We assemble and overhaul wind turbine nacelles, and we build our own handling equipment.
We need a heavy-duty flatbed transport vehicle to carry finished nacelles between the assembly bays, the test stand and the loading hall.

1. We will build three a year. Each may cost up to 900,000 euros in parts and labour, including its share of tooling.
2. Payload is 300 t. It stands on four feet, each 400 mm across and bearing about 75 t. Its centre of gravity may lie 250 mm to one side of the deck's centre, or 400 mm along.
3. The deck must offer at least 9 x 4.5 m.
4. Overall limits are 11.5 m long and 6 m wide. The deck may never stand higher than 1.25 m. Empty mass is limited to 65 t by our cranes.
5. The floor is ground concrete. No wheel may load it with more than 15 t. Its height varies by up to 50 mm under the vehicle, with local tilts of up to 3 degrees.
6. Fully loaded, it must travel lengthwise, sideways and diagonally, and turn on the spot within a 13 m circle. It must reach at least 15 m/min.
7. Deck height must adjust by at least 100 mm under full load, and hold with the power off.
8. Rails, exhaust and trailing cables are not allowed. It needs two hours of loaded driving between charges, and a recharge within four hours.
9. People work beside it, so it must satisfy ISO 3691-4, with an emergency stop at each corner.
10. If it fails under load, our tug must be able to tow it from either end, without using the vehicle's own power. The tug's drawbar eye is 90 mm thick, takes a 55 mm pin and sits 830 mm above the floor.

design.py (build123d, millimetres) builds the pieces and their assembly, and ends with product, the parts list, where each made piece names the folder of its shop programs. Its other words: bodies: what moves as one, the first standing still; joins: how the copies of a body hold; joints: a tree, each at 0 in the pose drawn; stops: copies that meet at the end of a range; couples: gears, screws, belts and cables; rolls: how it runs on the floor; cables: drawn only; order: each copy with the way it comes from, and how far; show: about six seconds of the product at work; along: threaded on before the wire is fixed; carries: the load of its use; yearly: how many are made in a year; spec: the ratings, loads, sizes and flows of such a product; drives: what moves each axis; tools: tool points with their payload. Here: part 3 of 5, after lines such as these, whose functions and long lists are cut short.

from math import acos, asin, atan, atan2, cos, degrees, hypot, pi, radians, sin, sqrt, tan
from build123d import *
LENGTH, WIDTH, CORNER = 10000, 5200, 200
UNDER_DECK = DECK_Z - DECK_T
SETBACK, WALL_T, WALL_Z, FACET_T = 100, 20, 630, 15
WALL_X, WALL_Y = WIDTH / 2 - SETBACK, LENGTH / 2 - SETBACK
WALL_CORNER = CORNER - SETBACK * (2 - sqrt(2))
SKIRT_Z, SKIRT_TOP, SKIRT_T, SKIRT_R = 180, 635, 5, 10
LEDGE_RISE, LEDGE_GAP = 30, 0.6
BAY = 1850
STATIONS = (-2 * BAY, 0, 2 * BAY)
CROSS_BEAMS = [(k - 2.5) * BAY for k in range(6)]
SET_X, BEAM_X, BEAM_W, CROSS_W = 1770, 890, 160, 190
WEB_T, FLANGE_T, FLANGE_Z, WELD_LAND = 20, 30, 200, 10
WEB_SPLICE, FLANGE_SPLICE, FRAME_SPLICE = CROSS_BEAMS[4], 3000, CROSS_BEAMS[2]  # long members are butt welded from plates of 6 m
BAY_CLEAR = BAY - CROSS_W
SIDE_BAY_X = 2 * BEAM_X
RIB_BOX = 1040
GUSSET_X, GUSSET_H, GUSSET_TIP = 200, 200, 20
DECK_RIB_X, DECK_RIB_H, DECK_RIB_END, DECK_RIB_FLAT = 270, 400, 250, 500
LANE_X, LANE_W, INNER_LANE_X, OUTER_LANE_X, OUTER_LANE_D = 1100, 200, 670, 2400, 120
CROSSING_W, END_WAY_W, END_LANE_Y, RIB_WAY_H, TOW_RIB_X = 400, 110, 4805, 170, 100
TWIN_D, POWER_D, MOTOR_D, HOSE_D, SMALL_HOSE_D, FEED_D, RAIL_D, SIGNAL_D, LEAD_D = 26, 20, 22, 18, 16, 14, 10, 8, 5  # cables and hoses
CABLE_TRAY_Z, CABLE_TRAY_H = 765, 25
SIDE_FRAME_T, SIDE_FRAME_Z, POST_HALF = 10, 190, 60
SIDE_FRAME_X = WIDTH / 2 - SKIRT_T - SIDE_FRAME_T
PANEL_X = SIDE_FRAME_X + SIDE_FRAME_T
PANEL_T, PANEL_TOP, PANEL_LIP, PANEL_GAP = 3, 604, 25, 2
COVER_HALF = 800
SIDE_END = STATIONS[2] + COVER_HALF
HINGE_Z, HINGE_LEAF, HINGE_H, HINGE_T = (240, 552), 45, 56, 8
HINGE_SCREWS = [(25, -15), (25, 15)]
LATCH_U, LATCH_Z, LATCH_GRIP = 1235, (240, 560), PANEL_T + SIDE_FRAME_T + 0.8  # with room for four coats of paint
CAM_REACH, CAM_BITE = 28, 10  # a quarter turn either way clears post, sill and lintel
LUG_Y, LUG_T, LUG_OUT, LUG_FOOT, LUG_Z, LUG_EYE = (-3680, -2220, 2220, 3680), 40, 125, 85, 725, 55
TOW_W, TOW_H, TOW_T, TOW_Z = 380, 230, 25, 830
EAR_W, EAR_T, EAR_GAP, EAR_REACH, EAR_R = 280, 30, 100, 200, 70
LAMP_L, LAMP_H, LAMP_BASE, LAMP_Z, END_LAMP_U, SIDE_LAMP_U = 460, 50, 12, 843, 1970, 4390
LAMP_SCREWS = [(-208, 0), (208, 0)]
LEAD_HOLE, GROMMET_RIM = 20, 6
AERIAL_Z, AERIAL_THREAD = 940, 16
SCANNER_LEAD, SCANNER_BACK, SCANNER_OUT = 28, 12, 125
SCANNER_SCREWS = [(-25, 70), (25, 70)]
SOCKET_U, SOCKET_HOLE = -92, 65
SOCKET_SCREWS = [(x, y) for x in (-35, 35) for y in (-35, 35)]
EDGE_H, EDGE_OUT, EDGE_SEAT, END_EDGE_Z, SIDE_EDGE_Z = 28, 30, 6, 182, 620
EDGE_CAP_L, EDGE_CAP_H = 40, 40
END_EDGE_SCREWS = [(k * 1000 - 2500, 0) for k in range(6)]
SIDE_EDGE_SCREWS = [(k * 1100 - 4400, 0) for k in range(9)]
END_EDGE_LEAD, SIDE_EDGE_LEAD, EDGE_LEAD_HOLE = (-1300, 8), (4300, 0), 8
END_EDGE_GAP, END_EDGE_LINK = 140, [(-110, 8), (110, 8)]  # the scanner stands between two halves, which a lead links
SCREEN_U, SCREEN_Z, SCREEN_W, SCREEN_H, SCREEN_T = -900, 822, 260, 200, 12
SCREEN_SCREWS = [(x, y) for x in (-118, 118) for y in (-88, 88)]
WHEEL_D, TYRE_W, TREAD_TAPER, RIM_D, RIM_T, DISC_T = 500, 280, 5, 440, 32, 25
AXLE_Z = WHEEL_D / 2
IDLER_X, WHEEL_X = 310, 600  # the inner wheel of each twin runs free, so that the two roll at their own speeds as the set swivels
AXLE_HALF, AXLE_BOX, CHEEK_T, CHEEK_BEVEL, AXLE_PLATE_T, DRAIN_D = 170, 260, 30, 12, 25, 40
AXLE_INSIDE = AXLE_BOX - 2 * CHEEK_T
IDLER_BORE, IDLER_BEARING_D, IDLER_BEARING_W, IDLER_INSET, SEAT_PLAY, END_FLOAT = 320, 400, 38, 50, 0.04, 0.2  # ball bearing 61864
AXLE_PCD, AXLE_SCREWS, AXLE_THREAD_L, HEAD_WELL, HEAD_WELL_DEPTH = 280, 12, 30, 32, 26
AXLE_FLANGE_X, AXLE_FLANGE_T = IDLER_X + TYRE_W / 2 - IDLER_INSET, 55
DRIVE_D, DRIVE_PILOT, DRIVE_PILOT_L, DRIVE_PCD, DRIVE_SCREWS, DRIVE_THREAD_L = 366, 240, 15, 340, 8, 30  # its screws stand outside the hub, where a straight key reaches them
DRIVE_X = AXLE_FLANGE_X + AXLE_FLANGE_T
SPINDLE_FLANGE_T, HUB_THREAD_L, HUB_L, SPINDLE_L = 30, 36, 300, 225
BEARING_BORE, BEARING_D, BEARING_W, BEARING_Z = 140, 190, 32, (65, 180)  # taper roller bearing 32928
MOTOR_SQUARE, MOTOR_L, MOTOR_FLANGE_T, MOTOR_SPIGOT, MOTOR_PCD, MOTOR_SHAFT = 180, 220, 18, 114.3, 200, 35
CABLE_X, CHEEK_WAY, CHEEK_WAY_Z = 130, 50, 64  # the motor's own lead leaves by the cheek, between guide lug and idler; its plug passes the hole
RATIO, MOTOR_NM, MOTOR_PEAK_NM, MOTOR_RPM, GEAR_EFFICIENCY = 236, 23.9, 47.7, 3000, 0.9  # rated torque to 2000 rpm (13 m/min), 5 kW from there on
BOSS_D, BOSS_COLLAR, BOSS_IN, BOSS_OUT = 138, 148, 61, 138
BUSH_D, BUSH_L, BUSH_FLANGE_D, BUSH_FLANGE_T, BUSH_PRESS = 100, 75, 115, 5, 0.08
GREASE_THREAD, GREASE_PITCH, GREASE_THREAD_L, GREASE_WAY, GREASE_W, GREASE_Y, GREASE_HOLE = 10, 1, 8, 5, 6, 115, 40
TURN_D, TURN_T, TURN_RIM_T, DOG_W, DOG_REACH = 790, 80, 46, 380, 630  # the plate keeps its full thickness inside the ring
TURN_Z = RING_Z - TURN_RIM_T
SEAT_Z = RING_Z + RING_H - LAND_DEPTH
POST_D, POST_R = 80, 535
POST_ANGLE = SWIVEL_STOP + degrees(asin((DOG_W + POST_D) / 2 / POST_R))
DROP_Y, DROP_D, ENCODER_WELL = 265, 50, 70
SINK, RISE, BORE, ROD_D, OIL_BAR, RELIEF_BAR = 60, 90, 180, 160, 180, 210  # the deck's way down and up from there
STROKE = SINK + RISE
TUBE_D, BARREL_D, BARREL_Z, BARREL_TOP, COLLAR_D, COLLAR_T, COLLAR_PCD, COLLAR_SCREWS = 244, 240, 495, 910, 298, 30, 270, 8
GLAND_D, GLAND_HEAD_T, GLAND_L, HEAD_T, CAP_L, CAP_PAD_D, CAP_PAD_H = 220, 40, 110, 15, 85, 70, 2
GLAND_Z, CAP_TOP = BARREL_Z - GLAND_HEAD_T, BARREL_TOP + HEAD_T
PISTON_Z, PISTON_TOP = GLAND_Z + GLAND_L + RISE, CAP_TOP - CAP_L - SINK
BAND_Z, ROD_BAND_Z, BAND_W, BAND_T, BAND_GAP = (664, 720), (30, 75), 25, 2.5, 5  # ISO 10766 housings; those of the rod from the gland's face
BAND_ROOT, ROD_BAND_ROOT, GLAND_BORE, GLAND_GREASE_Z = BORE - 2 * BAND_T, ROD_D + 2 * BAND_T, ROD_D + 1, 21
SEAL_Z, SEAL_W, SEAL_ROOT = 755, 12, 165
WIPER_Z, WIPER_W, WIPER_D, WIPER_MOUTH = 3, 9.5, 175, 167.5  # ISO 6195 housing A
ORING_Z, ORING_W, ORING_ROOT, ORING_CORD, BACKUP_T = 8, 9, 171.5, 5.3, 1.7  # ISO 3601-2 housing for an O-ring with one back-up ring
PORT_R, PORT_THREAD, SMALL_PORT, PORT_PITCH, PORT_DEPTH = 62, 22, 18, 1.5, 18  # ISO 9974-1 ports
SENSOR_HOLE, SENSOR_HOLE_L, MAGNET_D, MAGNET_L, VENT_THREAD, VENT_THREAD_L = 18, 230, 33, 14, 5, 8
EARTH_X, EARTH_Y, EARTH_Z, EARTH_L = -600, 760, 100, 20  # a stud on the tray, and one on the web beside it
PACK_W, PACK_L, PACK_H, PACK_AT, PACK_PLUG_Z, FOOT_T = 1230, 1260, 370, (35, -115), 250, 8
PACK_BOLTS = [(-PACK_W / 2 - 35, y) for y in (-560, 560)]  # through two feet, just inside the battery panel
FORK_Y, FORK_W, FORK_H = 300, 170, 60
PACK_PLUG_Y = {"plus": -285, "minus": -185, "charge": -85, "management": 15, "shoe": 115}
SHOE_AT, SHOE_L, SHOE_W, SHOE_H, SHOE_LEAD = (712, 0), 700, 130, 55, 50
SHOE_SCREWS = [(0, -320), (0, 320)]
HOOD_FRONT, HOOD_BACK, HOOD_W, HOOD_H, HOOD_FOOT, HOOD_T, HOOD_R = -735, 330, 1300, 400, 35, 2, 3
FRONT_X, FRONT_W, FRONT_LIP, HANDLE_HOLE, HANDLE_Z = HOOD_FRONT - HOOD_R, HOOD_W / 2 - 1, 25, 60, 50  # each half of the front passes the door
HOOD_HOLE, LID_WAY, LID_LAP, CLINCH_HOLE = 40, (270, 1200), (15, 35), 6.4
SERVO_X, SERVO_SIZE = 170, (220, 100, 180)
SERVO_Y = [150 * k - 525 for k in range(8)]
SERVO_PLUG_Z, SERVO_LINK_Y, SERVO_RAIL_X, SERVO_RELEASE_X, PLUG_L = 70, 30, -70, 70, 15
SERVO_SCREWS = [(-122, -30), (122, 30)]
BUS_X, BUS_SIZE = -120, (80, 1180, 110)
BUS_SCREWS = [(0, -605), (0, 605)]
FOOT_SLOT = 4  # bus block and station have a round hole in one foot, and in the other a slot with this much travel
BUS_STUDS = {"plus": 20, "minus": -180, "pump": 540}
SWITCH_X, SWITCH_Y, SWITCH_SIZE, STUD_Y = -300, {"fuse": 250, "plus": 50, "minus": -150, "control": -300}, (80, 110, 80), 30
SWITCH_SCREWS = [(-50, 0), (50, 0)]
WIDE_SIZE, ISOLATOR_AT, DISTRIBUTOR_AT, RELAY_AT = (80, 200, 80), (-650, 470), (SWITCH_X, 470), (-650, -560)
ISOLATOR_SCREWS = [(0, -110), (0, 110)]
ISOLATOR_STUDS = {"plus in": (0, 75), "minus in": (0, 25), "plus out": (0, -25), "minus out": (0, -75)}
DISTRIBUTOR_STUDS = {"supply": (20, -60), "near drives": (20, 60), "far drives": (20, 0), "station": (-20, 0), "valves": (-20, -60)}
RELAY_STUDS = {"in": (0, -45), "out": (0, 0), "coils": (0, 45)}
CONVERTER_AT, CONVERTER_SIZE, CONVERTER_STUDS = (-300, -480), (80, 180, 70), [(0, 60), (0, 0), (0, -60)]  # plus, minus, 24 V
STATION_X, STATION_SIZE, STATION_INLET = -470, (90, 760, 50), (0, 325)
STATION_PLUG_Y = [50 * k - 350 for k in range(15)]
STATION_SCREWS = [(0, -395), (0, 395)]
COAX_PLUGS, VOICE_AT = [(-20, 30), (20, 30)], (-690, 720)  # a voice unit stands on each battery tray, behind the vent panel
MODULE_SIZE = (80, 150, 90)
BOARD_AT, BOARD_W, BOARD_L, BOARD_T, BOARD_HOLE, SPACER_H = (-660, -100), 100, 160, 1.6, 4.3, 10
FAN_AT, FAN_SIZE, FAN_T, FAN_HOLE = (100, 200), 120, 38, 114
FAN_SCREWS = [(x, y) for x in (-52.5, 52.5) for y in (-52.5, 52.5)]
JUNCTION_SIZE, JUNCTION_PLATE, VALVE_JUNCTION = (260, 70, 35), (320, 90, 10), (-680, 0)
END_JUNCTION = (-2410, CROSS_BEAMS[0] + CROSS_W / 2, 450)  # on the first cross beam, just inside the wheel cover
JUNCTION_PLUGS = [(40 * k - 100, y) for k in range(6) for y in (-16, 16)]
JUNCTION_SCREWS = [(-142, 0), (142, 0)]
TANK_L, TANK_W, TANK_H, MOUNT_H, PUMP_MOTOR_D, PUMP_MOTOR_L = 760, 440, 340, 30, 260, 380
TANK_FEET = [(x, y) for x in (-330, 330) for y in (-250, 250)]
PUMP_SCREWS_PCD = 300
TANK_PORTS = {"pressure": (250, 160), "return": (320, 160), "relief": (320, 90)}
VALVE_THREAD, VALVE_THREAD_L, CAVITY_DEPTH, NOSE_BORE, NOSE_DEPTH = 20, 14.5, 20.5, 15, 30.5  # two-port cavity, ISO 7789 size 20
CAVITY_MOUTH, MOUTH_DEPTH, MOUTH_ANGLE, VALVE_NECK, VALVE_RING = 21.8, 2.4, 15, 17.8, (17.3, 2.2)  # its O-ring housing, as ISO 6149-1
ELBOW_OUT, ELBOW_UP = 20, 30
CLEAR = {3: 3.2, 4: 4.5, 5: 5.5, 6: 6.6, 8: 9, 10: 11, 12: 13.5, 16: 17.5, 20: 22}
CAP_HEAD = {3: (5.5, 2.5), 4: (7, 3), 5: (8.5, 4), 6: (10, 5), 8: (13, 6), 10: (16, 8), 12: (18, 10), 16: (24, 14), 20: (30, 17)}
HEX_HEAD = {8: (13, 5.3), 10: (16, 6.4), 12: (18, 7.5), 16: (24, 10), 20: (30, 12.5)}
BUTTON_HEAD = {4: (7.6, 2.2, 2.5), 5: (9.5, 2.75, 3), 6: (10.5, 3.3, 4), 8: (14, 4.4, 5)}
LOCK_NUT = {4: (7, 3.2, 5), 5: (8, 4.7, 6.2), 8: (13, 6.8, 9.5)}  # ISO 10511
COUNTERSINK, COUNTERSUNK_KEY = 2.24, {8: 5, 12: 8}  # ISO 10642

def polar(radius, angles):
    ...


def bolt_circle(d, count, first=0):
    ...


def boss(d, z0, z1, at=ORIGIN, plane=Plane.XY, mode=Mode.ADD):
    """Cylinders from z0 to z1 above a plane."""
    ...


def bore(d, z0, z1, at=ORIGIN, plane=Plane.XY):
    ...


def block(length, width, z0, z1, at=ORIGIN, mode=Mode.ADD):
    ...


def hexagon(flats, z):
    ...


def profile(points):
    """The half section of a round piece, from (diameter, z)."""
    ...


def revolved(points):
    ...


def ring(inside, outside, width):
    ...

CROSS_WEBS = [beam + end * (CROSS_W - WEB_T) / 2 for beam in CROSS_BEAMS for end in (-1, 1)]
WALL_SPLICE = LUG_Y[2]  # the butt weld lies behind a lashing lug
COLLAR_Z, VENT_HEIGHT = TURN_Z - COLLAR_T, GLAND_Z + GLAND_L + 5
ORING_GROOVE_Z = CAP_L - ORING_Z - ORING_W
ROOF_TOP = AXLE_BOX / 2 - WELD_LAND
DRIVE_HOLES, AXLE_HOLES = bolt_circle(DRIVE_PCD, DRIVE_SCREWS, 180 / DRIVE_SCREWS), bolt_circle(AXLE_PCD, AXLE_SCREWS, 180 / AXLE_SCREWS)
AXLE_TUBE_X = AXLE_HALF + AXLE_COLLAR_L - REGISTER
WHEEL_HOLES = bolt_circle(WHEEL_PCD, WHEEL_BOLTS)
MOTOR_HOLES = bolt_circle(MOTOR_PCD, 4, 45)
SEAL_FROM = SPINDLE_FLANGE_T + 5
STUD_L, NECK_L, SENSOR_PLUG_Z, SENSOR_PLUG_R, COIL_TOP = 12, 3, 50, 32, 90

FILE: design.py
def make_stroke_sensor():
    with BuildPart() as part:
        boss(10, -CAP_L - STROKE - 70, -STUD_L)
        boss(SMALL_PORT, -STUD_L, 0)
        extrude(hexagon(46, 0), 12)
        boss(40, 12, SENSOR_PLUG_Z + 10)
        boss(14, -SENSOR_PLUG_R, SENSOR_PLUG_R, [(0, SENSOR_PLUG_Z)], Plane.XZ)
    return part.part


def make_sensor_magnet():
    return ring(13.5, MAGNET_D - 0.04, MAGNET_L - 1)


def make_breather():
    with BuildPart() as part:
        boss(VENT_THREAD, -VENT_THREAD, 0)
        extrude(hexagon(8, 0), 3)
        boss(6, 3, 5)
    return part.part


def make_grease_nipple():
    with BuildPart() as part:
        revolve(profile([(0, -5.5), (GREASE_THREAD, -5.5), (GREASE_THREAD, 0), (4.5, 0), (4.5, 5), (6.5, 7), (4, 9.5), (0, 9.5)]), Axis.Z)
        extrude(hexagon(11, 0), 3)
    return part.part


def elbow(thread, flats):
    """A port fitting whose hose nipple points along +y."""
    with BuildPart() as part:
        boss(thread, -STUD_L, 0)
        extrude(hexagon(flats, 0), 8)
        boss(flats - 2, 8, ELBOW_OUT + 12)
        boss(18, -ELBOW_UP, 0, [(0, ELBOW_OUT)], Plane.XZ)
        bore(10, -STUD_L, ELBOW_OUT + 6)
        bore(9, -ELBOW_UP, 0, [(0, ELBOW_OUT)], Plane.XZ)
    return part.part


def make_burst_valve():
    return elbow(PORT_THREAD, 30)


def make_hose_elbow():
    return elbow(SMALL_PORT, 24)

def cartridge(head_d, height):
    with BuildPart() as part:
        boss(NOSE_BORE - 0.04, 1 - NOSE_DEPTH, -STUD_L)
        boss(VALVE_THREAD, -STUD_L, -NECK_L)
        boss(VALVE_NECK, -NECK_L, 0)
        extrude(hexagon(24, 0), 10)
        boss(head_d, 10, height - 20)
        boss(16, height - 20, height)
    return part.part


def make_valve_seal():
    with BuildPart() as part:
        Torus(sum(VALVE_RING) / 2, VALVE_RING[1] / 2)
    return part.part


def make_solenoid_valve():
    return cartridge(38, COIL_TOP)


def make_relief_valve():
    return cartridge(22, 55)


def make_pressure_sensor():
    with BuildPart() as part:
        boss(SMALL_PORT, -STUD_L, 0)
        extrude(hexagon(24, 0), 10)
        boss(22, 10, COIL_TOP - 20)
        boss(12, COIL_TOP - 20, COIL_TOP)
    return part.part


def make_accumulator():
    with BuildPart() as part:
        revolve(profile([(0, 30), (150, 30), (150, 180), (0, 180)]), Axis.Z)
        fillet(part.edges().filter_by(GeomType.CIRCLE), 60)
        boss(30, 0, 32)
        boss(SMALL_PORT, -STUD_L, 0)
        boss(28, 178, 198)
    return part.part


def quartered(x, y):
    return [(side * x, end * y) for side in (-1, 1) for end in (-1, 1)]


PUMP_WELL, FILTER_AT, NIPPLE_H = 200, (-240, 0), 40
PUMP_SCREWS = bolt_circle(PUMP_SCREWS_PCD, 4, 45)


def make_oil_tank():
    with BuildPart() as part:
        block(TANK_L, TANK_W, 0, TANK_H - 10)
        fillet(part.edges().filter_by(Axis.Z), 25)
        block(TANK_L + 10, TANK_W + 10, TANK_H - 10, TANK_H)
        block(60, 2 * TANK_FEET[-1][1] + 50, 0, FOOT_T, [(x, 0) for x, _ in TANK_FEET[::2]])
        block(TANK_L - 30, TANK_W - 30, FOOT_T, TANK_H - 10, mode=Mode.SUBTRACT)
        boss(18, TANK_H, TANK_H + NIPPLE_H, [at for port in TANK_PORTS.values() for at in quartered(*port)])
        boss(70, TANK_H, TANK_H + 60, [(-FILTER_AT[0], 0)])  # filler and breather
        boss(PUMP_SCREWS_PCD + 40, TANK_H - 25, TANK_H - 10)
        bore(PUMP_WELL, TANK_H - 25, TANK_H)
        bore(12, TANK_H - 22, TANK_H, PUMP_SCREWS)
        bore(70, TANK_H - 10, TANK_H, [FILTER_AT])
        bore(CLEAR[10], 0, FOOT_T, TANK_FEET)
    return part.part


INVERTER_OUT, INVERTER_Z = 190, 185


def make_pump_motor():
    with BuildPart() as part:
        revolve(profile([(0, -110), (130, -110), (PUMP_WELL - 0.2, -12), (PUMP_WELL - 0.2, 0), (PUMP_SCREWS_PCD + 40, 0), (PUMP_SCREWS_PCD + 40, MOTOR_FLANGE_T),
                         (PUMP_MOTOR_D - 20, MOTOR_FLANGE_T), (PUMP_MOTOR_D - 20, 260), (PUMP_MOTOR_D, 260),
                         (PUMP_MOTOR_D, PUMP_MOTOR_L - 30), (PUMP_MOTOR_D - 60, PUMP_MOTOR_L), (0, PUMP_MOTOR_L)]), Axis.Z)
        block(2 * INVERTER_OUT - 200, 160, 110, 250, [(100, 0)])  # the inverter
        block(100, 85, -220, -110)  # the gear pump, in the oil
        boss(60, 30 - TANK_H, -220)  # its strainer
        bore(CLEAR[12], 0, MOTOR_FLANGE_T, PUMP_SCREWS)
    return part.part


def make_return_filter():
    return revolved([(0, -200), (66, -200), (66, -12), (70, -12), (70, 0), (110, 0), (110, 50), (90, 70), (0, 70)])


def make_rubber_mount():
    with BuildPart() as part:
        boss(50, 0, MOUNT_H)
        boss(10, -10, 0)
        bore(10, MOUNT_H - 14, MOUNT_H)
    return part.part


# ======================================== Bought: electrics ========================================
LUG_H = 4


def case(size, screws, plugs=(), plug_d=14):
    """A housing on a base plate, with sockets or studs on top."""
    length, width, height = size
    with BuildPart() as part:
        block(length, width, 0, height)
        fillet(part.edges().filter_by(Axis.Z), 6)
        block(max(length, 2 * screws[-1][0] + 20), max(width, 2 * screws[-1][1] + 20), 0, LUG_H)
        bore(CLEAR[6], 0, LUG_H, screws)
        if plugs:
            boss(plug_d, height, height + PLUG_L, plugs)
    return part.part


def slotted_foot(at):
    with BuildSketch() as sketch:
        with Locations(at):
            SlotCenterToCenter(FOOT_SLOT, CLEAR[6], rotation=90)
    extrude(sketch.sketch, LUG_H, mode=Mode.SUBTRACT)


STUDS = [(0, -STUD_Y), (0, STUD_Y)]
COIL_PLUG = (-28, 0)


def make_battery_pack():
    with BuildPart() as part:
        block(PACK_W, PACK_L, 0, PACK_H - 25)
        block(PACK_W + 10, PACK_L + 10, PACK_H - 25, PACK_H)
        fillet(part.edges().filter_by(Axis.Z), 12)
        boss(36, -PACK_W / 2 - PLUG_L, -PACK_W / 2, [(y, PACK_PLUG_Z) for y in PACK_PLUG_Y.values()], Plane.YZ)
        block(70, 60, 0, FOOT_T, [(x + 10, y) for x, y in PACK_BOLTS])
        bore(CLEAR[12], 0, FOOT_T, PACK_BOLTS)
        block(PACK_W, FORK_W, FOOT_T, FOOT_T + FORK_H, [(0, -FORK_Y), (0, FORK_Y)], Mode.SUBTRACT)  # fork pockets
    return part.part


def make_earth_stud():
    """With its ring terminal and nut, as one solid"""
    with BuildPart() as part:
        boss(8, 0, EARTH_L)
        boss(15, 0, 4)
        extrude(hexagon(13, 4), 7)
    return part.part


def make_charging_shoe():
    with BuildPart() as part:
        block(SHOE_W, SHOE_L, 0, FOOT_T)
        block(SHOE_W, SHOE_L - 120, FOOT_T, SHOE_H - 5)
        block(40, SHOE_L - 200, SHOE_H - 5, SHOE_H, [(-40, 0), (40, 0)])
        block(12, SHOE_L - 300, SHOE_H - 5, SHOE_H)  # the pilot strip is shorter: it makes last and breaks first
        bore(CLEAR[8], 0, FOOT_T, SHOE_SCREWS)
    return part.part


def make_servo_drive():
    length, width, height = SERVO_SIZE
    with BuildPart() as part:
        add(case(SERVO_SIZE, SERVO_SCREWS, [(x, y) for x in (0, SERVO_RAIL_X, SERVO_RELEASE_X) for y in (-SERVO_LINK_Y, SERVO_LINK_Y)]))
        boss(28, -length / 2 - PLUG_L, length / 2 + PLUG_L, [(0, SERVO_PLUG_Z)], Plane.YZ)
        block(6, 8, 20, height - 20, [(x, side * (width / 2 + 4)) for x in range(-90, 91, 30) for side in (-1, 1)])
    return part.part


def make_bus_block():
    with BuildPart() as part:
        add(case(BUS_SIZE, BUS_SCREWS, [(0, y) for y in BUS_STUDS.values()], 28))
        boss(28, 0, BUS_SIZE[0] / 2 + PLUG_L, [(y, SERVO_PLUG_Z) for y in SERVO_Y], Plane.YZ)
        slotted_foot(BUS_SCREWS[1])
    return part.part


def make_isolator():
    front = FRONT_X - HOOD_T - ISOLATOR_AT[0]
    with BuildPart() as part:
        add(case(WIDE_SIZE, ISOLATOR_SCREWS, ISOLATOR_STUDS.values(), 28))
        boss(HANDLE_HOLE - 2, front - 4, 0, [(0, HANDLE_Z)], Plane.YZ)
        block(14, 12, HANDLE_Z - 25, HANDLE_Z + 25, [(front - 11, 0)])
    return part.part


def make_distributor():
    return case(WIDE_SIZE, SWITCH_SCREWS, DISTRIBUTOR_STUDS.values(), 18)


def make_valve_relay():
    return case(MODULE_SIZE, SWITCH_SCREWS, RELAY_STUDS.values(), 18)


def make_main_fuse():
    return case(SWITCH_SIZE, SWITCH_SCREWS, STUDS, 28)


def make_control_fuse():
    return case(SWITCH_SIZE, SWITCH_SCREWS, STUDS, 18)


def make_contactor():
    with BuildPart() as part:
        add(case(SWITCH_SIZE, SWITCH_SCREWS, STUDS, 28))
        boss(12, SWITCH_SIZE[2], SWITCH_SIZE[2] + PLUG_L, [COIL_PLUG])
    return part.part


def make_charge_contactor():
    return make_contactor()


def make_converter():
    return case(CONVERTER_SIZE, SWITCH_SCREWS, CONVERTER_STUDS, 18)


STATION_ROW = 22


def make_signal_station():
    with BuildPart() as part:
        add(case(STATION_SIZE, STATION_SCREWS, [(x, y) for x in (-STATION_ROW, STATION_ROW) for y in STATION_PLUG_Y]))
        boss(22, STATION_SIZE[2], STATION_SIZE[2] + PLUG_L, [STATION_INLET])
        slotted_foot(STATION_SCREWS[1])
    return part.part


def make_junction_box():
    return case(JUNCTION_SIZE, JUNCTION_SCREWS, JUNCTION_PLUGS)


def make_safety_controller():
    return case(MODULE_SIZE, SWITCH_SCREWS, STUDS)


def make_radio():
    return case(MODULE_SIZE, SWITCH_SCREWS, STUDS[:1] + COAX_PLUGS)


def make_aerial():
    return revolved([(0, -FACET_T), (AERIAL_THREAD, -FACET_T), (AERIAL_THREAD, 0), (48, 0), (48, 10), (36, 60), (24, 70), (0, 70)])


def make_voice_unit():
    with BuildPart() as part:
        add(case(MODULE_SIZE, SWITCH_SCREWS, STUDS[:1]))
        bore(60, -MODULE_SIZE[0] / 2, 8 - MODULE_SIZE[0] / 2, [(0, 50)], Plane.YZ)
    return part.part


def make_fan():
    with BuildPart() as part:
        block(FAN_SIZE, FAN_SIZE, 0, FAN_T)
        bore(FAN_HOLE, 0, FAN_T)
        block(FAN_SIZE, 5, 0, 4)
        block(5, FAN_SIZE, 0, 4)
        boss(46, 0, FAN_T - 4)
        with PolarLocations(37, 7), Locations((0, 0, FAN_T / 2)):
            Box(32, 30, 1.5, rotation=(35, 0, 0))
        bore(4, 0, 12, FAN_SCREWS)
    return part.part


def make_board_spacer():
    with BuildPart() as part:
        extrude(hexagon(7, 0), SPACER_H)
        boss(4, -8, 0)
        bore(4, 2, SPACER_H)
    return part.part


SOCKET_LEADS, SOCKET_FLAT, SOCKET_BACK = (-25, -55), 26, -72


def make_charging_socket():
    """Its contacts are sleeves, deep in bores that a finger can't enter."""
    with BuildPart() as part:
        boss(SOCKET_HOLE - 1, SOCKET_BACK, 18)
        block(SOCKET_HOLE, 20, SOCKET_BACK, -8, [(0, SOCKET_FLAT + 10)], Mode.SUBTRACT)
        block(86, 86, 0, LUG_H)
        bore(10.5, -30, 18, [(-15, 0), (15, 0)])  # plus and minus
        bore(6.5, -30, 18, [(0, -19)])  # earth
        bore(3.5, -10, 18, [(x, 18) for x in (-15, -5, 5, 15)])  # two pilots and the CAN pair
        bore(CLEAR[4], 0, LUG_H, SOCKET_SCREWS)
    return part.part


# ======================================== Bought: on the outside ========================================


def make_lamp_base():
    with BuildPart() as part:
        with BuildSketch():
            SlotOverall(LAMP_L, LAMP_H)
        extrude(amount=LAMP_BASE)
        fillet(part.edges().group_by(Axis.Z)[-1], 5)
        bore(CLEAR[6], 0, LAMP_BASE, LAMP_SCREWS)
    return part.part


def make_lamp_lens():
    with BuildPart() as part:
        with BuildSketch(Plane.XY.offset(LAMP_BASE)):
            SlotOverall(LAMP_L - 80, LAMP_H - 16)
        extrude(amount=12)
        fillet(part.edges().group_by(Axis.Z)[-1], 8)
    return part.part


BUTTON_THREAD, BUTTON_BACK = 22, -45


def button(head):
    return revolved([(0, BUTTON_BACK), (19, BUTTON_BACK), (19, -20), (BUTTON_THREAD, -20), (BUTTON_THREAD, 0), *head])


def make_stop_button():
    return button([(30, 0), (30, 8), (20, 8), (20, 14), (38, 14), (38, 20), (28, 25), (0, 26)])


def make_push_button():
    return button([(30, 0), (30, 9), (24, 9), (24, 12), (0, 12)])


def make_rescue_socket():
    return button([(32, 0), (32, 12), (16, 12), (16, 2), (0, 2)])


def make_key_switch():
    with BuildPart() as part:
        add(button([(30, 0), (30, 9), (18, 12), (0, 12)]))
        block(2.5, 20, 12, 30)
    return part.part


NUT_T = 5


def make_panel_nut():
    with BuildPart() as part:
        extrude(hexagon(27, 0), NUT_T)
        bore(BUTTON_THREAD, 0, NUT_T)
    return part.part


def make_screen():
    with BuildPart() as part:
        block(SCREEN_W, SCREEN_H, 0, SCREEN_T)
        fillet(part.edges().filter_by(Axis.Z), 8)
        block(SCREEN_W - 50, SCREEN_H - 44, SCREEN_T - 1.5, SCREEN_T, mode=Mode.SUBTRACT)
        bore(CLEAR[6], 0, SCREEN_T, SCREEN_SCREWS)
    return part.part


def make_scanner():
    """Stands on y = 0, in the bracket's coordinates."""
    upward, centre = Plane(Rot(-90, 0, 0)), [(0, -SCANNER_SCREWS[0][1])]
    with BuildPart() as part:
        with Locations((0, 20, SCANNER_OUT - 50)):
            Box(80, 40, 100)
        fillet(part.edges().filter_by(Axis.Y), 12)
        with Locations(upward * Pos(*centre[0], 66)):
            Cone(33, 38, 52)
        boss(78, 92, 100, centre, upward)
        boss(14, SCANNER_BACK, 26, [(0, SCANNER_LEAD - PANEL_T)])
        bore(5, -10, 0, SCANNER_SCREWS, Plane.XZ)
    return part.part


def grommet(hole, t, passage=LEAD_D):
    lip, rim = 2.5, hole + GROMMET_RIM
    return revolved([(passage, -lip), (rim, -lip), (rim, 0), (hole, 0), (hole, t), (rim, t), (rim, t + lip), (passage, t + lip)])


def make_scanner_grommet():
    return grommet(LEAD_HOLE, PANEL_T)


def make_skirt_grommet():
    return grommet(EDGE_LEAD_HOLE, SKIRT_T)


def make_hood_grommet():
    return grommet(HOOD_HOLE, HOOD_T, TWIN_D)


def make_cheek_grommet():
    return grommet(CHEEK_WAY, CHEEK_T, MOTOR_D)


def make_sensor_grommet():
    return grommet(DROP_D, TURN_T, SIGNAL_D)


def contact_edge(length, screws):
    """A rubber switching profile on its aluminium rail, as one solid"""
    with BuildPart() as part:
        with BuildSketch(Plane.YZ) as sketch:
            Rectangle(EDGE_H, EDGE_OUT, align=(Align.CENTER, Align.MIN))
            fillet(sketch.vertices().group_by(Axis.Y)[-1], EDGE_H / 2 - 2)
        extrude(amount=length / 2, both=True)
        bore(CLEAR[5], 0, EDGE_SEAT, screws)
        bore(10, EDGE_SEAT, EDGE_OUT, screws)
    return part.part


def make_end_edge():
    """The half on one side of the scanner; the other is the same, turned end for end."""
    with BuildPart() as part:
        add(contact_edge(WIDTH, END_EDGE_SCREWS))
        split(bisect_by=Plane.YZ.offset(END_EDGE_GAP / 2), keep=Keep.TOP)
    return part.part


def make_side_edge():
    with BuildPart() as part:
        add(contact_edge(2 * SIDE_END, SIDE_EDGE_SCREWS))
        for end in (-1, 1):  # the end caps lap over the skirt
            with BuildSketch(Plane.XY.offset(SKIRT_T + 1)):
                with Locations((end * (SIDE_END + EDGE_CAP_L / 4), -4)):
                    RectangleRounded(EDGE_CAP_L, EDGE_CAP_H, 10)
            extrude(amount=EDGE_OUT - SKIRT_T - 1)
    return part.part


LEAF_SEAT = HINGE_T - 3


def hinge_leaf(side, knuckles):
    """The pin lies along y, one leaf thickness off the panel."""
    screws, pin = [(side * x, y) for x, y in HINGE_SCREWS], [(0, HINGE_T)]
    with BuildPart() as part:
        block(HINGE_LEAF - HINGE_T, HINGE_H, 0, HINGE_T, [(side * (HINGE_LEAF + HINGE_T) / 2, 0)])
        fillet(part.edges().filter_by(Axis.Z).group_by(Axis.X)[-(side > 0)], 6)
        for y0, y1 in knuckles:
            boss(2 * HINGE_T - 1, -y1, -y0, pin, Plane.XZ)
            block(HINGE_T, y1 - y0, 1, HINGE_T, [(side * HINGE_T / 2, (y0 + y1) / 2)])
        boss(6 if side > 0 else 6.1, -HINGE_H / 2, HINGE_H / 2, pin, Plane.XZ, Mode.ADD if side > 0 else Mode.SUBTRACT)
        bore(CLEAR[5], 0, HINGE_T, screws)
        bore(10.5, LEAF_SEAT, HINGE_T, screws)
    return part.part


def make_fixed_leaf():
    return hinge_leaf(1, [(-HINGE_H / 2, -14), (14, HINGE_H / 2)])


def make_door_leaf():
    return hinge_leaf(-1, [(-13.8, 13.8)])


CAM_T, CAM_SQUARE = 4, 8


def make_latch_housing():
    return revolved([(12.1, 0.2 - LATCH_GRIP), (BUTTON_THREAD, 0.2 - LATCH_GRIP), (BUTTON_THREAD, 0), (36, 0), (34, 3), (12.1, 3)])


def make_latch_knob():
    with BuildPart() as part:
        boss(12, -LATCH_GRIP, 3)
        boss(26, 3, 6)
        block(52, 10, 6, 13)
        boss(16, 6, 13)
        block(2, 8, 8, 13, mode=Mode.SUBTRACT)  # the keyhole
        block(CAM_SQUARE, CAM_SQUARE, 0.2 - LATCH_GRIP - CAM_T, -LATCH_GRIP)
        bore(5, -LATCH_GRIP - CAM_T, -4)
    return part.part


def make_latch_cam():
    with BuildPart() as part:
        with BuildSketch():
            SlotCenterPoint(((10 - CAM_REACH) / 2, 0), (0, 0), 20)
            Rectangle(CAM_SQUARE + 0.1, CAM_SQUARE + 0.1, mode=Mode.SUBTRACT)
        extrude(amount=CAM_T)
    return part.part


# ======================================== Screws ========================================


def shank(d, length):
    return [(0, -length), (d - 1, -length), (d, 0.5 - length)]


def cap_screw(d, length):
    head, key = CAP_HEAD[d]
    with BuildPart() as part:
        revolve(profile([*shank(d, length), (d, 0), (head, 0), (head, 0.9 * d), (head - 0.2 * d, d), (0, d)]), Axis.Z)
        extrude(hexagon(key, 0.45 * d), d, mode=Mode.SUBTRACT)
    return part.part


def hex_bolt(d, length):
    flats, height = HEX_HEAD[d]
    with BuildPart() as part:
        revolve(profile([*shank(d, length), (d, 0), (0, 0)]), Axis.Z)
        extrude(hexagon(flats, 0), height)
    return part.part


def button_screw(d, length):
    head, height, key = BUTTON_HEAD[d]
    with BuildPart() as part:
        revolve(profile([*shank(d, length), (d, 0), (head, 0), (head, 0.15 * height), (0.8 * head, 0.65 * height), (0.45 * head, height), (0, height)]), Axis.Z)
        extrude(hexagon(key, 0.4 * height), height, mode=Mode.SUBTRACT)
    return part.part


def countersunk_screw(d, length):
    with BuildPart() as part:
        revolve(profile([*shank(d, length), (d, -(COUNTERSINK - 1) * d / 2), (COUNTERSINK * d, 0), (0, 0)]), Axis.Z)
        extrude(hexagon(COUNTERSUNK_KEY[d], -0.4 * d), d, mode=Mode.SUBTRACT)
    return part.part


def set_screw(d, length):
    with BuildPart() as part:
        revolve(profile([*shank(d, length), (d, 0), (0, 0)]), Axis.Z)
        extrude(hexagon(d / 2, -0.6 * d), d, mode=Mode.SUBTRACT)
    return part.part


def lock_nut(d):
    flats, thread, height = LOCK_NUT[d]
    with BuildPart() as part:
        extrude(hexagon(flats, 0), thread)
        boss(flats - 0.5, thread, height)
        bore(d, 0, height)
    return part.part


def make_tow_nut():
    return lock_nut(8)


def make_hinge_nut():
    return lock_nut(5)


def make_flange_nut():
    return lock_nut(4)


def make_clinch_nut():
    return revolved([(5, -0.9), (CLINCH_HOLE, -0.9), (CLINCH_HOLE, 0), (8.7, 0), (8.7, 2), (5, 2)])


SCREW_SHAPES = {"ISO4762": cap_screw, "ISO4017": hex_bolt, "ISO7380": button_screw, "ISO10642": countersunk_screw, "ISO4026": set_screw}
# The running gear's bolts are of grade 10.9; all screws, and the gland and cap, go in with thread locker
SCREWS = {  # standard, thread, length
    "Outer ring bolt": ("ISO4017", 20, 70), "Inner ring bolt": ("ISO4017", 20, 120), "Wheel bolt": ("ISO4017", 20, 55),
    "Axle screw": ("ISO4762", 20, 240), "Reducer screw": ("ISO4762", 16, 55), "Motor screw": ("ISO4762", 12, 35), "Collar screw": ("ISO4762", 12, 100),
    "Pin screw": ("ISO4026", 16, 30),
    "Pan screw": ("ISO10642", 8, 20), "Hatch plug": ("ISO4026", 16, 20), "Encoder screw": ("ISO4762", 4, 10), "Pinion screw": ("ISO4026", 4, 10),
    "Encoder plate screw": ("ISO7380", 6, 16), "Hatch screw": ("ISO10642", 12, 50), "Tray bolt": ("ISO4017", 16, 40),
    "Pack bolt": ("ISO4017", 12, 20), "Shoe screw": ("ISO4762", 8, 20), "Tank bolt": ("ISO4017", 10, 20),
    "Block screw": ("ISO4762", 10, 110), "Equipment screw": ("ISO4762", 6, 12), "Board screw": ("ISO7380", 4, 8),
    "Panel screw": ("ISO7380", 6, 12), "Lamp screw": ("ISO7380", 6, 25), "Edge screw": ("ISO7380", 5, 12), "Flange screw": ("ISO7380", 4, 12),
    "Hinge screw": ("ISO7380", 5, 16), "Short screw": ("ISO7380", 5, 10), "Stop screw": ("ISO7380", 4, 12), "Tow bolt": ("ISO4017", 8, 70),
}


def make_screw(name):
    standard, d, length = SCREWS[name]
    return SCREW_SHAPES[standard](d, length)


# ======================================== Places and order of assembly ========================================

PLACES, BODIES, JOINS, JOINTS, STOPS, COUPLES, DRIVES, ROLLING = {}, {"frame": []}, [], [], [], [], [], []
OUT, IN, BELOW, ABOVE = (0, 0, 1), (0, 0, -1), (0, -1, 0), (0, 1, 0)  # in a piece's own coordinates
HERE, HALF_TURN, FLIP = Location(), Rot(0, 0, 180), Rot(180, 0, 0)
HALVES = (HERE, HALF_TURN)
FRONT = Rot(90, 0, 0)  # a face of the vehicle: x along it, y up, z outward
LEFT = Rot(0, 0, -90) * FRONT
CLEAR_OF_FRAME, RUNNER_WAY = 1200, 900  # the running gear's bolts need a free way for the nut runner


def point(at, p=(0, 0, 0)):
    return [round(v, 3) for v in (at * Pos(p)).position]


def way(at, direction):
    return [round(v, 6) for v in (at * Pos(direction)).position - at.position]


def both(at):
    return [half * at for half in HALVES]


def spread(at, points, z=0):
    return [at * Pos(x, y, z) for x, y in points]


def join(kind, copies, *others):
    JOINS.extend([copy, other, kind] for copy in copies for other in others)


class Bench:
    """Steps of assembly. Each copy gets its place and its body as it is put."""

    def __init__(self, name="", body="frame"):
        self.name, self.body, self.steps = name, body, []

    def copy(self, piece, at, body=None):
        PLACES.setdefault(piece, []).append(at)
        name = f"{piece}-{len(PLACES[piece])}"
        BODIES.setdefault(body or self.body, []).append(name)
        return name

    def step(self, names, at, come, travel, **words):
        """come is one direction, or a list of moves, in the coordinates at."""
        if isinstance(come, list):
            words["path"] = [way(at, move) for move in come]
        elif self.steps and not words:
            words = {"from": way(at, come), "travel": travel}
        self.steps.append({"put": names, **words})

    def put(self, piece, places, come=OUT, travel=300, body=None, **words):
        """Copies that come from the same side go in one step."""
        names, batches = [self.copy(piece, at, body) for at in places], {}
        for name, at in zip(names, places):
            batches.setdefault(str([v + 0.0 for move in (come if isinstance(come, list) else [come]) for v in way(at, move)]), (at, []))[1].append(name)
        for at, batch in batches.values():
            self.step(batch, at, come, travel, **words)
        return names

    def one(self, piece, at, *how, **words):
        return self.put(piece, [at], *how, **words)[0]

    def unit(self, parts, come=OUT, travel=300):
        """The parts of one bought unit, each (piece, place, body)."""
        names = [self.copy(*part) for part in parts]
        self.step(names, parts[0][1], come, travel)
        return names

    def mount(self, group, at=HERE, come=OUT, travel=300):
        self.steps.append({"group": group.name, "steps": group.steps})
        self.step([f"@{group.name}"], at, come, travel)


def joint(name, kind, on, moves, at, axis, **words):
    JOINTS.append({"name": name, "type": kind, "on": on, "moves": moves, "at": point(at), "axis": axis, **words})


def stop(name, value, *between):
    STOPS.append({"joint": name, "at": value, "between": list(between)})


line = Bench()
LEFT_SETS = [Pos(-SET_X, y) for y in STATIONS] + [Pos(0, -BAY) * HALF_TURN]  # each has its cable exit on +x
SETS = [half * at for half in HALVES for at in LEFT_SETS]

PUMP_BAY, CABINET, PACK_BAY = Pos(0, 0, FLANGE_Z), Pos(-SIDE_BAY_X, -BAY, FLANGE_Z), Pos(-SIDE_BAY_X, BAY, FLANGE_Z)
TRAY_BAYS = [PUMP_BAY, *both(CABINET), *both(PACK_BAY)]
SERVICE_HATCHES = [HERE] + [Pos(side * SET_X, end * BAY) for side in (-1, 1) for end in (-1, 1)]

# ---- The frame is arc welded upside down on its deck, milled at the seats and painted
middle_deck = line.one("Middle deck", Pos(0, 0, UNDER_DECK))
inner_decks = line.put("Middle deck", both(Pos(0, -BAY, UNDER_DECK)))
end_decks = line.put("End deck", both(Pos(0, STATIONS[0], UNDER_DECK)))
DECKS = [end_decks[0], inner_decks[0], middle_deck, inner_decks[1], end_decks[1]]
for first, second in zip(DECKS, DECKS[1:]):
    join("weld", [first], second)


def deck_over(at):
    return DECKS[min(max(round(at.position.Y / BAY), -2), 2) + 2]


def weld_to_deck(names, places):
    for name, at in zip(names, places):
        join("weld", [name], deck_over(at))


places = [at * Pos(0, 0, UNDER_DECK - WEB_T) for at in SETS + SERVICE_HATCHES]
weld_to_deck(line.put("Hatch frame", places, IN), places)
set_ribs = []
for at in SETS:
    short = line.put("Short rib", [at * half * FRONT * Pos(0, 0, RIB_BOX / 2) for half in HALVES], BELOW)
    long = line.put("Long rib", [at * half * LEFT * Pos(0, 0, RIB_BOX / 2) for half in HALVES], BELOW)
    join("weld", short + long, deck_over(at))
    join("weld", short, *long)
    set_ribs.append(long)


def over(at, t):
    """A plate of that thickness turned end for end."""
    return at * Pos(0, 0, t) * Rot(0, 180, 0)


def spliced(middle_piece, end_piece, at, t, come):
    """A long plate in three lengths, butt welded from both sides before it goes in; from front to rear."""
    ends = sorted([at, over(at, t)], key=lambda place: way(place, (1, 0, 0))[1])
    bench = Bench(f"spliced plate {len(line.steps)}")
    middle = bench.one(middle_piece, at)
    front, rear = (bench.one(end_piece, end, (1, 0, 0)) for end in ends)
    join("weld", [middle], front, rear)
    line.mount(bench, at, come, CLEAR_OF_FRAME)
    return front, middle, rear


def under_deck(lengths):
    for name, decks in zip(lengths, (DECKS[:1], DECKS[1:4], DECKS[4:])):
        join("weld", [name], *decks)
    return lengths


def length_at(lengths, y, splice):
    return lengths[1 + (y >= splice) - (y <= -splice)]


long_webs, long_flanges = {}, {}
for side, half in zip((-1, 1), HALVES):
    inner = under_deck(spliced("Middle long web", "End long web", half * LEFT * Pos(0, 0, BEAM_X - BEAM_W / 2), WEB_T, BELOW))
    places = [Pos(side * BEAM_X, y + WEB_T / 2) * FRONT for y in CROSS_WEBS]  # in line with the cross webs
    diaphragms = line.put("Diaphragm", places, [(side * WEB_T, 0, 0), (0, -CLEAR_OF_FRAME, 0)])  # fillets to the inner web and the deck, while the box is open
    weld_to_deck(diaphragms, places)
    outer = under_deck(spliced("Middle long web", "End long web", half * LEFT * Pos(0, 0, BEAM_X + BEAM_W / 2 - WEB_T), WEB_T, [(0, 0, WEB_T), (0, -CLEAR_OF_FRAME, 0)]))
    for y, name in zip(CROSS_WEBS, diaphragms):  # slot welds, before the cross webs cover them
        join("weld", [name], length_at(inner, y, WEB_SPLICE), length_at(outer, y, WEB_SPLICE))
    long_webs[side] = (inner, outer)

cross_webs = {}  # by the web's middle plane, and the side (0 between the long beams)
for y in CROSS_WEBS:
    at = Pos(0, y) * FRONT * Pos(0, 0, -WEB_T / 2)
    cross_webs[y, 0] = line.one("Centre web", at, BELOW, CLEAR_OF_FRAME)
    cross_webs[y, 1], cross_webs[y, -1] = line.put("Outer web", [at, over(at, WEB_T)], BELOW, CLEAR_OF_FRAME)
    for side in (-1, 1):
        join("weld", [cross_webs[y, 0]], length_at(long_webs[side][0], y, WEB_SPLICE))
        join("weld", [cross_webs[y, side]], length_at(long_webs[side][1], y, WEB_SPLICE))
    join("weld", [cross_webs[y, side] for side in (-1, 0, 1)], deck_over(at))


def bay_webs(at):
    side = (at.position.X > 1) - (at.position.X < -1)
    return [cross_webs[round(at.position.Y) + end * (BAY_CLEAR + WEB_T) / 2, side] for end in (-1, 1)]


places = [at * Pos(0, 0, SEAT_Z) for at in SETS]
seats, posts = line.put("Ring seat", places, IN, CLEAR_OF_FRAME), []
for at, seat, ribs in zip(SETS, seats, set_ribs):
    join("weld", [seat], *ribs)
    join("weld", [seat, *ribs], *bay_webs(at))
    posts.append(line.put("Stop post", spread(at, polar(POST_R, (90 - POST_ANGLE, 90 + POST_ANGLE)), TURN_Z), IN, CLEAR_OF_FRAME))
    join("weld", posts[-1], seat)
for at in SERVICE_HATCHES:
    for half in HALVES:
        gussets = line.put("Deck gusset", [at * half * LEFT * Pos(0, 0, side * GUSSET_X - WEB_T / 2) for side in (-1, 1)], BELOW, CLEAR_OF_FRAME)
        join("weld", gussets, deck_over(at), bay_webs(at)[half is HALF_TURN])
for at in both(Pos(0, STATIONS[0])):
    deck_ribs = line.put("Deck rib", [at * LEFT * Pos(0, 0, side * DECK_RIB_X - WEB_T / 2) for side in (-1, 1)], BELOW, CLEAR_OF_FRAME)
    join("weld", deck_ribs, deck_over(at), *bay_webs(at))
places = [Pos(side * LANE_X, k * BAY, CABLE_TRAY_Z) * Rot(0, 0, 90) for side in (-1, 1) for k in range(-2, 3)]
for name, at in zip(line.put("Cable tray", places, IN, CLEAR_OF_FRAME), places):
    join("weld", [name], *bay_webs(at))
for at in TRAY_BAYS:
    earth = line.one("Earth stud", at * Pos(EARTH_X, BAY_CLEAR / 2, EARTH_Z) * FRONT)
    join("weld", [earth], bay_webs(at)[way(at, ABOVE)[1] > 0])
END_PLATE = Pos(END_JUNCTION) * Rot(-90, 0, 0)
for name, web in zip(line.put("Junction plate", both(END_PLATE)), ((CROSS_WEBS[1], -1), (CROSS_WEBS[-2], 1))):
    join("weld", [name], cross_webs[web])
tow_ribs = []
for half, deck, y in zip(HALVES, end_decks, (min(cross_webs)[0], max(cross_webs)[0])):
    tow_ribs.append(line.put("Tow rib", [half * LEFT * Pos(0, 0, side * TOW_RIB_X - WEB_T / 2) for side in (-1, 1)], BELOW, CLEAR_OF_FRAME))
    join("weld", tow_ribs[-1], deck, cross_webs[y, 0])

for side in (-1, 1):
    long_flanges[side] = spliced("Long flange", "End flange", Pos(side * BEAM_X, 0, FLANGE_Z) * Rot(0, 0, 90), FLANGE_T, IN)
    for web in long_webs[side]:
        join("weld", long_flanges[side][1:2], *web)
        for k in (0, 2):
            join("weld", [long_flanges[side][k]], web[k])
for side in (-1, 0, 1):
    for name, y in zip(line.put("Cross flange", [Pos(side * SIDE_BAY_X, y, FLANGE_Z) for y in CROSS_BEAMS], IN), CROSS_BEAMS):
        join("weld", [name], *[cross_webs[y + end * (CROSS_W - WEB_T) / 2, side] for end in (-1, 1)])
        join("weld", [name], *[length_at(long_flanges[s], y, FLANGE_SPLICE) for s in ([side] if side else (-1, 1))])

SIDES, ENDS = both(LEFT), both(FRONT)
CORNERS = [half * Pos(side * (WALL_X - WALL_CORNER / 2), WALL_CORNER / 2 - WALL_Y) * Rot(0, 0, side * 45) * FRONT for half in HALVES for side in (-1, 1)]
SLOPE = Rot(degrees(atan2(LEDGE_RISE, SETBACK)) - 90, 0, 0)

side_walls, side_frames, end_walls, skirts = [], [], [], []
for side, face, piece in zip((-1, 1), SIDES, ("Left wall", "Right wall")):
    side_walls.append(under_deck(spliced(piece, "Flank wall", face * Pos(0, 0, WALL_X - WALL_T), WALL_T, OUT)))
    side_frames.append([line.one(length, face * Pos(0, 0, SIDE_FRAME_X)) for length in ("Long side frame", "Short side frame")])
    join("weld", side_frames[-1][:1], side_frames[-1][1])
    for (y, s), web in cross_webs.items():
        if s == side:
            join("weld", [web], length_at(side_walls[-1], y, WALL_SPLICE))
            if min(abs(y - station) for station in STATIONS) < COVER_HALF + POST_HALF:
                join("weld", [web], side_frames[-1][side * y < FRAME_SPLICE])
for k, face in enumerate(ENDS):
    end_walls.append([line.one(wall, face * Pos(0, 0, WALL_Y - WALL_T)) for wall in ("Short end wall", "Long end wall")])
    join("weld", end_walls[k], end_decks[k])
    join("weld", end_walls[k][:1], long_webs[2 * k - 1][1][2 * k])
    join("weld", end_walls[k][1:], *[web[2 * k] for web in long_webs[1 - 2 * k]], *tow_ribs[k])
facets = [line.one(piece, at) for piece, at in zip(2 * ("Corner facet", "Aerial facet"), CORNERS)]
for k, name in enumerate(facets):
    join("weld", [name], end_decks[k // 2], end_walls[k // 2][k % 2], side_walls[(k + k // 2) % 2][2 * (k // 2)])

for k, (half, side, end) in enumerate(zip(HALVES, SIDES, ENDS)):
    skirts.append(line.one(("Front skirt", "Rear skirt")[k], half * Pos(0, -LENGTH / 2), BELOW, 600))
    join("weld", skirts[-1:], *[web[2 * k] for web in long_webs[-1] + long_webs[1]], side_frames[k][0], side_frames[1 - k][1])
    at = side * Pos(0, SKIRT_TOP, WIDTH / 2) * SLOPE
    for j, place in enumerate((at, over(at, SKIRT_T))):
        join("weld", [line.one("Side ledge", place, BELOW)], side_walls[k][1], side_walls[k][2 * (j != k)], side_frames[k][j])
    join("weld", [line.one("End ledge", end * Pos(0, SKIRT_TOP, LENGTH / 2) * SLOPE, BELOW)], *end_walls[k], skirts[k])
    bumper = line.one("Bumper ledge", half * Pos(0, -LENGTH / 2), BELOW)
    cheeks = line.put("Bumper cheek", [half * Pos(x, -LENGTH / 2) * Rot(0, 0, 90) * FRONT for x in (-WIDTH / 2, PANEL_X)], (-1, 0, 0))
    join("weld", [bumper], skirts[k], *cheeks)
    places = [side * Pos(u - LUG_T / 2, 0, WALL_X) * Rot(0, -90, 0) * Pos(0, 0, -LUG_T) for u in LUG_Y]
    for name, at in zip(line.put("Lashing lug", places, (1, 0, 0)), places):
        join("weld", [name], length_at(side_walls[k], at.position.Y, WALL_SPLICE), deck_over(at))
    tow_plate = line.one("Tow plate", end * Pos(0, TOW_Z, WALL_Y))
    ears = line.put("Tow ear", [half * Pos(0, -WALL_Y - TOW_T, z) * HALF_TURN for z in (TOW_Z - EAR_GAP / 2 - EAR_T, TOW_Z + EAR_GAP / 2)], ABOVE)
    join("weld", [tow_plate], end_walls[k][1], *ears)
for k, at in enumerate(CORNERS):
    join("weld", [line.one("Corner ledge", at * Pos(0, SKIRT_TOP, SETBACK) * SLOPE, BELOW)], facets[k], skirts[k // 2])


# ---- The wheel sets, each built on the bench as one module
def build_cylinder(n, at):
    turntable, slide = f"turntable {n}", f"ram {n}"
    bench = Bench(f"cylinder {n}", turntable)
    ram = bench.one("Ram", at, body=slide)
    for z, come in zip(BAND_Z, (IN, OUT)):
        join("snap", bench.put("Guide band", [at * Pos(0, 0, z + 0.1)], come, 600, slide), ram)
    join("glue", bench.put("Sensor magnet", [at * Pos(0, 0, PISTON_TOP - MAGNET_L)], body=slide), ram)
    bench.put("Piston seal", [at * Pos(0, 0, SEAL_Z + 0.5)], body=slide, in_place="opened")
    tube = Bench(f"barrel {n}", turntable)
    barrel = tube.one("Barrel", at)
    join("weld", tube.put("Barrel collar", [at * Pos(0, 0, COLLAR_Z)], travel=400), barrel)
    tube.put("Breather", [at * Pos(TUBE_D / 2, 0, VENT_HEIGHT) * Rot(0, 90, 0)])
    bench.mount(tube, at, travel=400)
    lower, upper = Bench(f"gland {n}", turntable), Bench(f"cap {n}", turntable)
    gland = lower.one("Gland", at * Pos(0, 0, GLAND_Z))
    for z, come in zip(ROD_BAND_Z, (IN, OUT)):
        join("snap", lower.put("Rod band", [at * Pos(0, 0, GLAND_Z + z + 0.1)], come), gland)
    lower.put("Wiper", [at * Pos(0, 0, GLAND_Z + WIPER_Z + 0.25)], in_place="opened")
    bench.mount(lower, at, IN, 450)
    bench.put("Grease nipple", [at * FRONT * Pos(0, GLAND_Z + GLAND_GREASE_Z, GLAND_D / 2)])
    cap = upper.one("Cap", at * Pos(0, 0, CAP_TOP) * FLIP)
    backup = at * Pos(0, 0, CAP_TOP - ORING_GROOVE_Z - BACKUP_T)
    upper.put("Backup ring", [backup], in_place="opened")  # the oil holds the O-ring against it
    join("press", upper.put("Cap seal", [backup * Pos(0, 0, -ORING_CORD / 2)], in_place="opened"), cap)  # it is only stretched into its groove
    bench.mount(upper, at)
    bench.put("Burst valve", [at * Pos(PORT_R, 0, CAP_TOP)])
    bench.put("Stroke sensor", [at * Pos(0, 0, CAP_TOP)])
    joint(f"lift {n}", "slide", turntable, slide, at * Pos(0, 0, PISTON_Z), [0, 0, -1], range=[-SINK, RISE])
    stop(f"lift {n}", -SINK, ram, cap)
    stop(f"lift {n}", RISE, ram, gland)
    area = pi * BORE**2 / 4
    DRIVES.append({"joint": f"lift {n}", "by": [barrel, ram], "rated": round(area * OIL_BAR / 10), "peak": round(area * RELIEF_BAR / 10), "speed": 2.5})
    return bench, ram


WHEEL_NM, WHEEL_PEAK_NM = (round(torque * RATIO * GEAR_EFFICIENCY) for torque in (MOTOR_NM, MOTOR_PEAK_NM))


def tyre(bench, rim, at):
    tread = bench.one("Tread", at, in_place="poured")
    join("glue", [tread], rim)  # the tyre maker casts it on the primed rim, and turns it true to the bore
    return tread


def build_drive(bench, tag, axle, end):
    """Tube, idler, motor, wheel drive and driven wheel at one end of an axle; z of end runs outward from the axle's middle."""
    wheel, rotor, idler, at = f"wheel {tag}", f"rotor {tag}", f"idler {tag}", end * Pos(0, 0, DRIVE_X)
    bench.put("Axle tube", [end * Pos(0, 0, AXLE_TUBE_X)])
    core, middle, edge = Bench(idler, idler), end * Pos(0, 0, IDLER_X), Pos(0, 0, -TYRE_W / 2)
    rim = core.one("Idler rim", middle * edge)
    ROLLING.append([idler, tyre(core, rim, middle * edge)])
    for turn in (HERE, FLIP):
        seat = middle * turn * Pos(0, 0, AXLE_FLANGE_X - IDLER_BEARING_W - IDLER_X)
        join("press", core.unit([("Idler outer ring", seat, idler), ("Idler inner ring", seat, axle)])[:1], rim)
    bench.mount(core, end, travel=400)
    bench.put("Axle flange", [end * Pos(0, 0, AXLE_FLANGE_X)])
    bench.put("Axle screw", spread(at, AXLE_HOLES, -HEAD_WELL_DEPTH), travel=RUNNER_WAY)
    joint(idler, "hinge", axle, idler, middle, [1, 0, 0])

    drive, motor = Bench(f"drive {tag}", axle), at * Pos(0, 0, -DRIVE_PILOT_L)
    bearings = [at * Pos(0, 0, BEARING_Z[0]), at * Pos(0, 0, BEARING_Z[1] + BEARING_W) * FLIP]
    _, hub, sun, *_ = drive.unit([("Reducer spindle", at, axle), ("Reducer hub", at, wheel), ("Sun shaft", at, rotor), ("Hub seal", at * Pos(0, 0, SEAL_FROM + 1), wheel),
                                  *[("Bearing cone", b, axle) for b in bearings], *[("Bearing cup", b, wheel) for b in bearings]])
    stator, shaft, *_ = drive.unit([("Motor stator", motor, axle), ("Motor rotor", motor, rotor), ("Motor brake", motor, axle), ("Motor encoder", motor, axle)], IN)
    drive.put("Motor screw", [hole * FLIP for hole in spread(motor, MOTOR_HOLES, -MOTOR_FLANGE_T)])
    bench.mount(drive, at, travel=400)
    bench.put("Reducer screw", spread(at, DRIVE_HOLES, SPINDLE_FLANGE_T), travel=RUNNER_WAY)

    core, middle = Bench(wheel, wheel), end * Pos(0, 0, WHEEL_X)
    rim = core.one("Wheel rim", middle * edge)
    join("weld", [core.one("Wheel disc", middle * Pos(0, 0, -DISC_T / 2))], rim)  # a fillet on each side
    ROLLING.append([wheel, tyre(core, rim, middle * edge)])
    bench.mount(core, end, travel=400)
    bench.put("Wheel bolt", spread(middle, WHEEL_HOLES, DISC_T / 2), travel=RUNNER_WAY, body=wheel)
    joint(wheel, "hinge", axle, wheel, middle, [1, 0, 0])
    joint(rotor, "hinge", axle, rotor, motor, [1, 0, 0])
    COUPLES.append({"follows": rotor, "drive": wheel, "ratio": -RATIO, "between": [sun, hub], "unit": True})
    DRIVES.append({"joint": wheel, "by": [stator, shaft], "rated": WHEEL_NM, "peak": WHEEL_PEAK_NM, "speed": round(6 * MOTOR_RPM / RATIO), "brake": True})


def build_axle(n, at):
    axle, centre = f"axle {n}", at * Pos(0, 0, AXLE_Z)
    bench, sides = Bench(axle, axle), [centre * half * FRONT for half in HALVES]
    floor = bench.one("Axle floor", centre * Pos(0, 0, -ROOF_TOP))
    cheeks = bench.put("Axle cheek", [over(side * Pos(0, 0, AXLE_INSIDE / 2), CHEEK_T) for side in sides], IN)
    bosses = bench.put("Pin boss", [side * Pos(0, 0, BOSS_IN) for side in sides])
    roofs = bench.put("Axle roof", [centre * half * Pos(0, 0, ROOF_TOP) * FLIP for half in HALVES], IN)
    ends = [centre * half * Rot(0, 0, 90) * FRONT for half in HALVES]
    collars = bench.put("Axle collar", [end * Pos(0, 0, AXLE_HALF) for end in ends])
    join("weld", [floor, *roofs, *collars], *cheeks)
    for k, side in enumerate(sides):
        join("weld", [bosses[k]], cheeks[k])
        join("weld", [collars[k]], floor, roofs[k])
        join("press", bench.put("Rocker bush", [side * Pos(0, 0, BOSS_IN) * FLIP], [(0, 0, BUSH_L + 2), (0, -300, 0)]), bosses[k])
    for tag, end in zip("ab", ends):
        build_drive(bench, f"{n}{tag}", axle, end)
    bench.put("Cheek grommet", [side * Pos(-CABLE_X, CHEEK_WAY_Z, AXLE_INSIDE / 2) for side in sides], in_place="opened")
    return bench, roofs
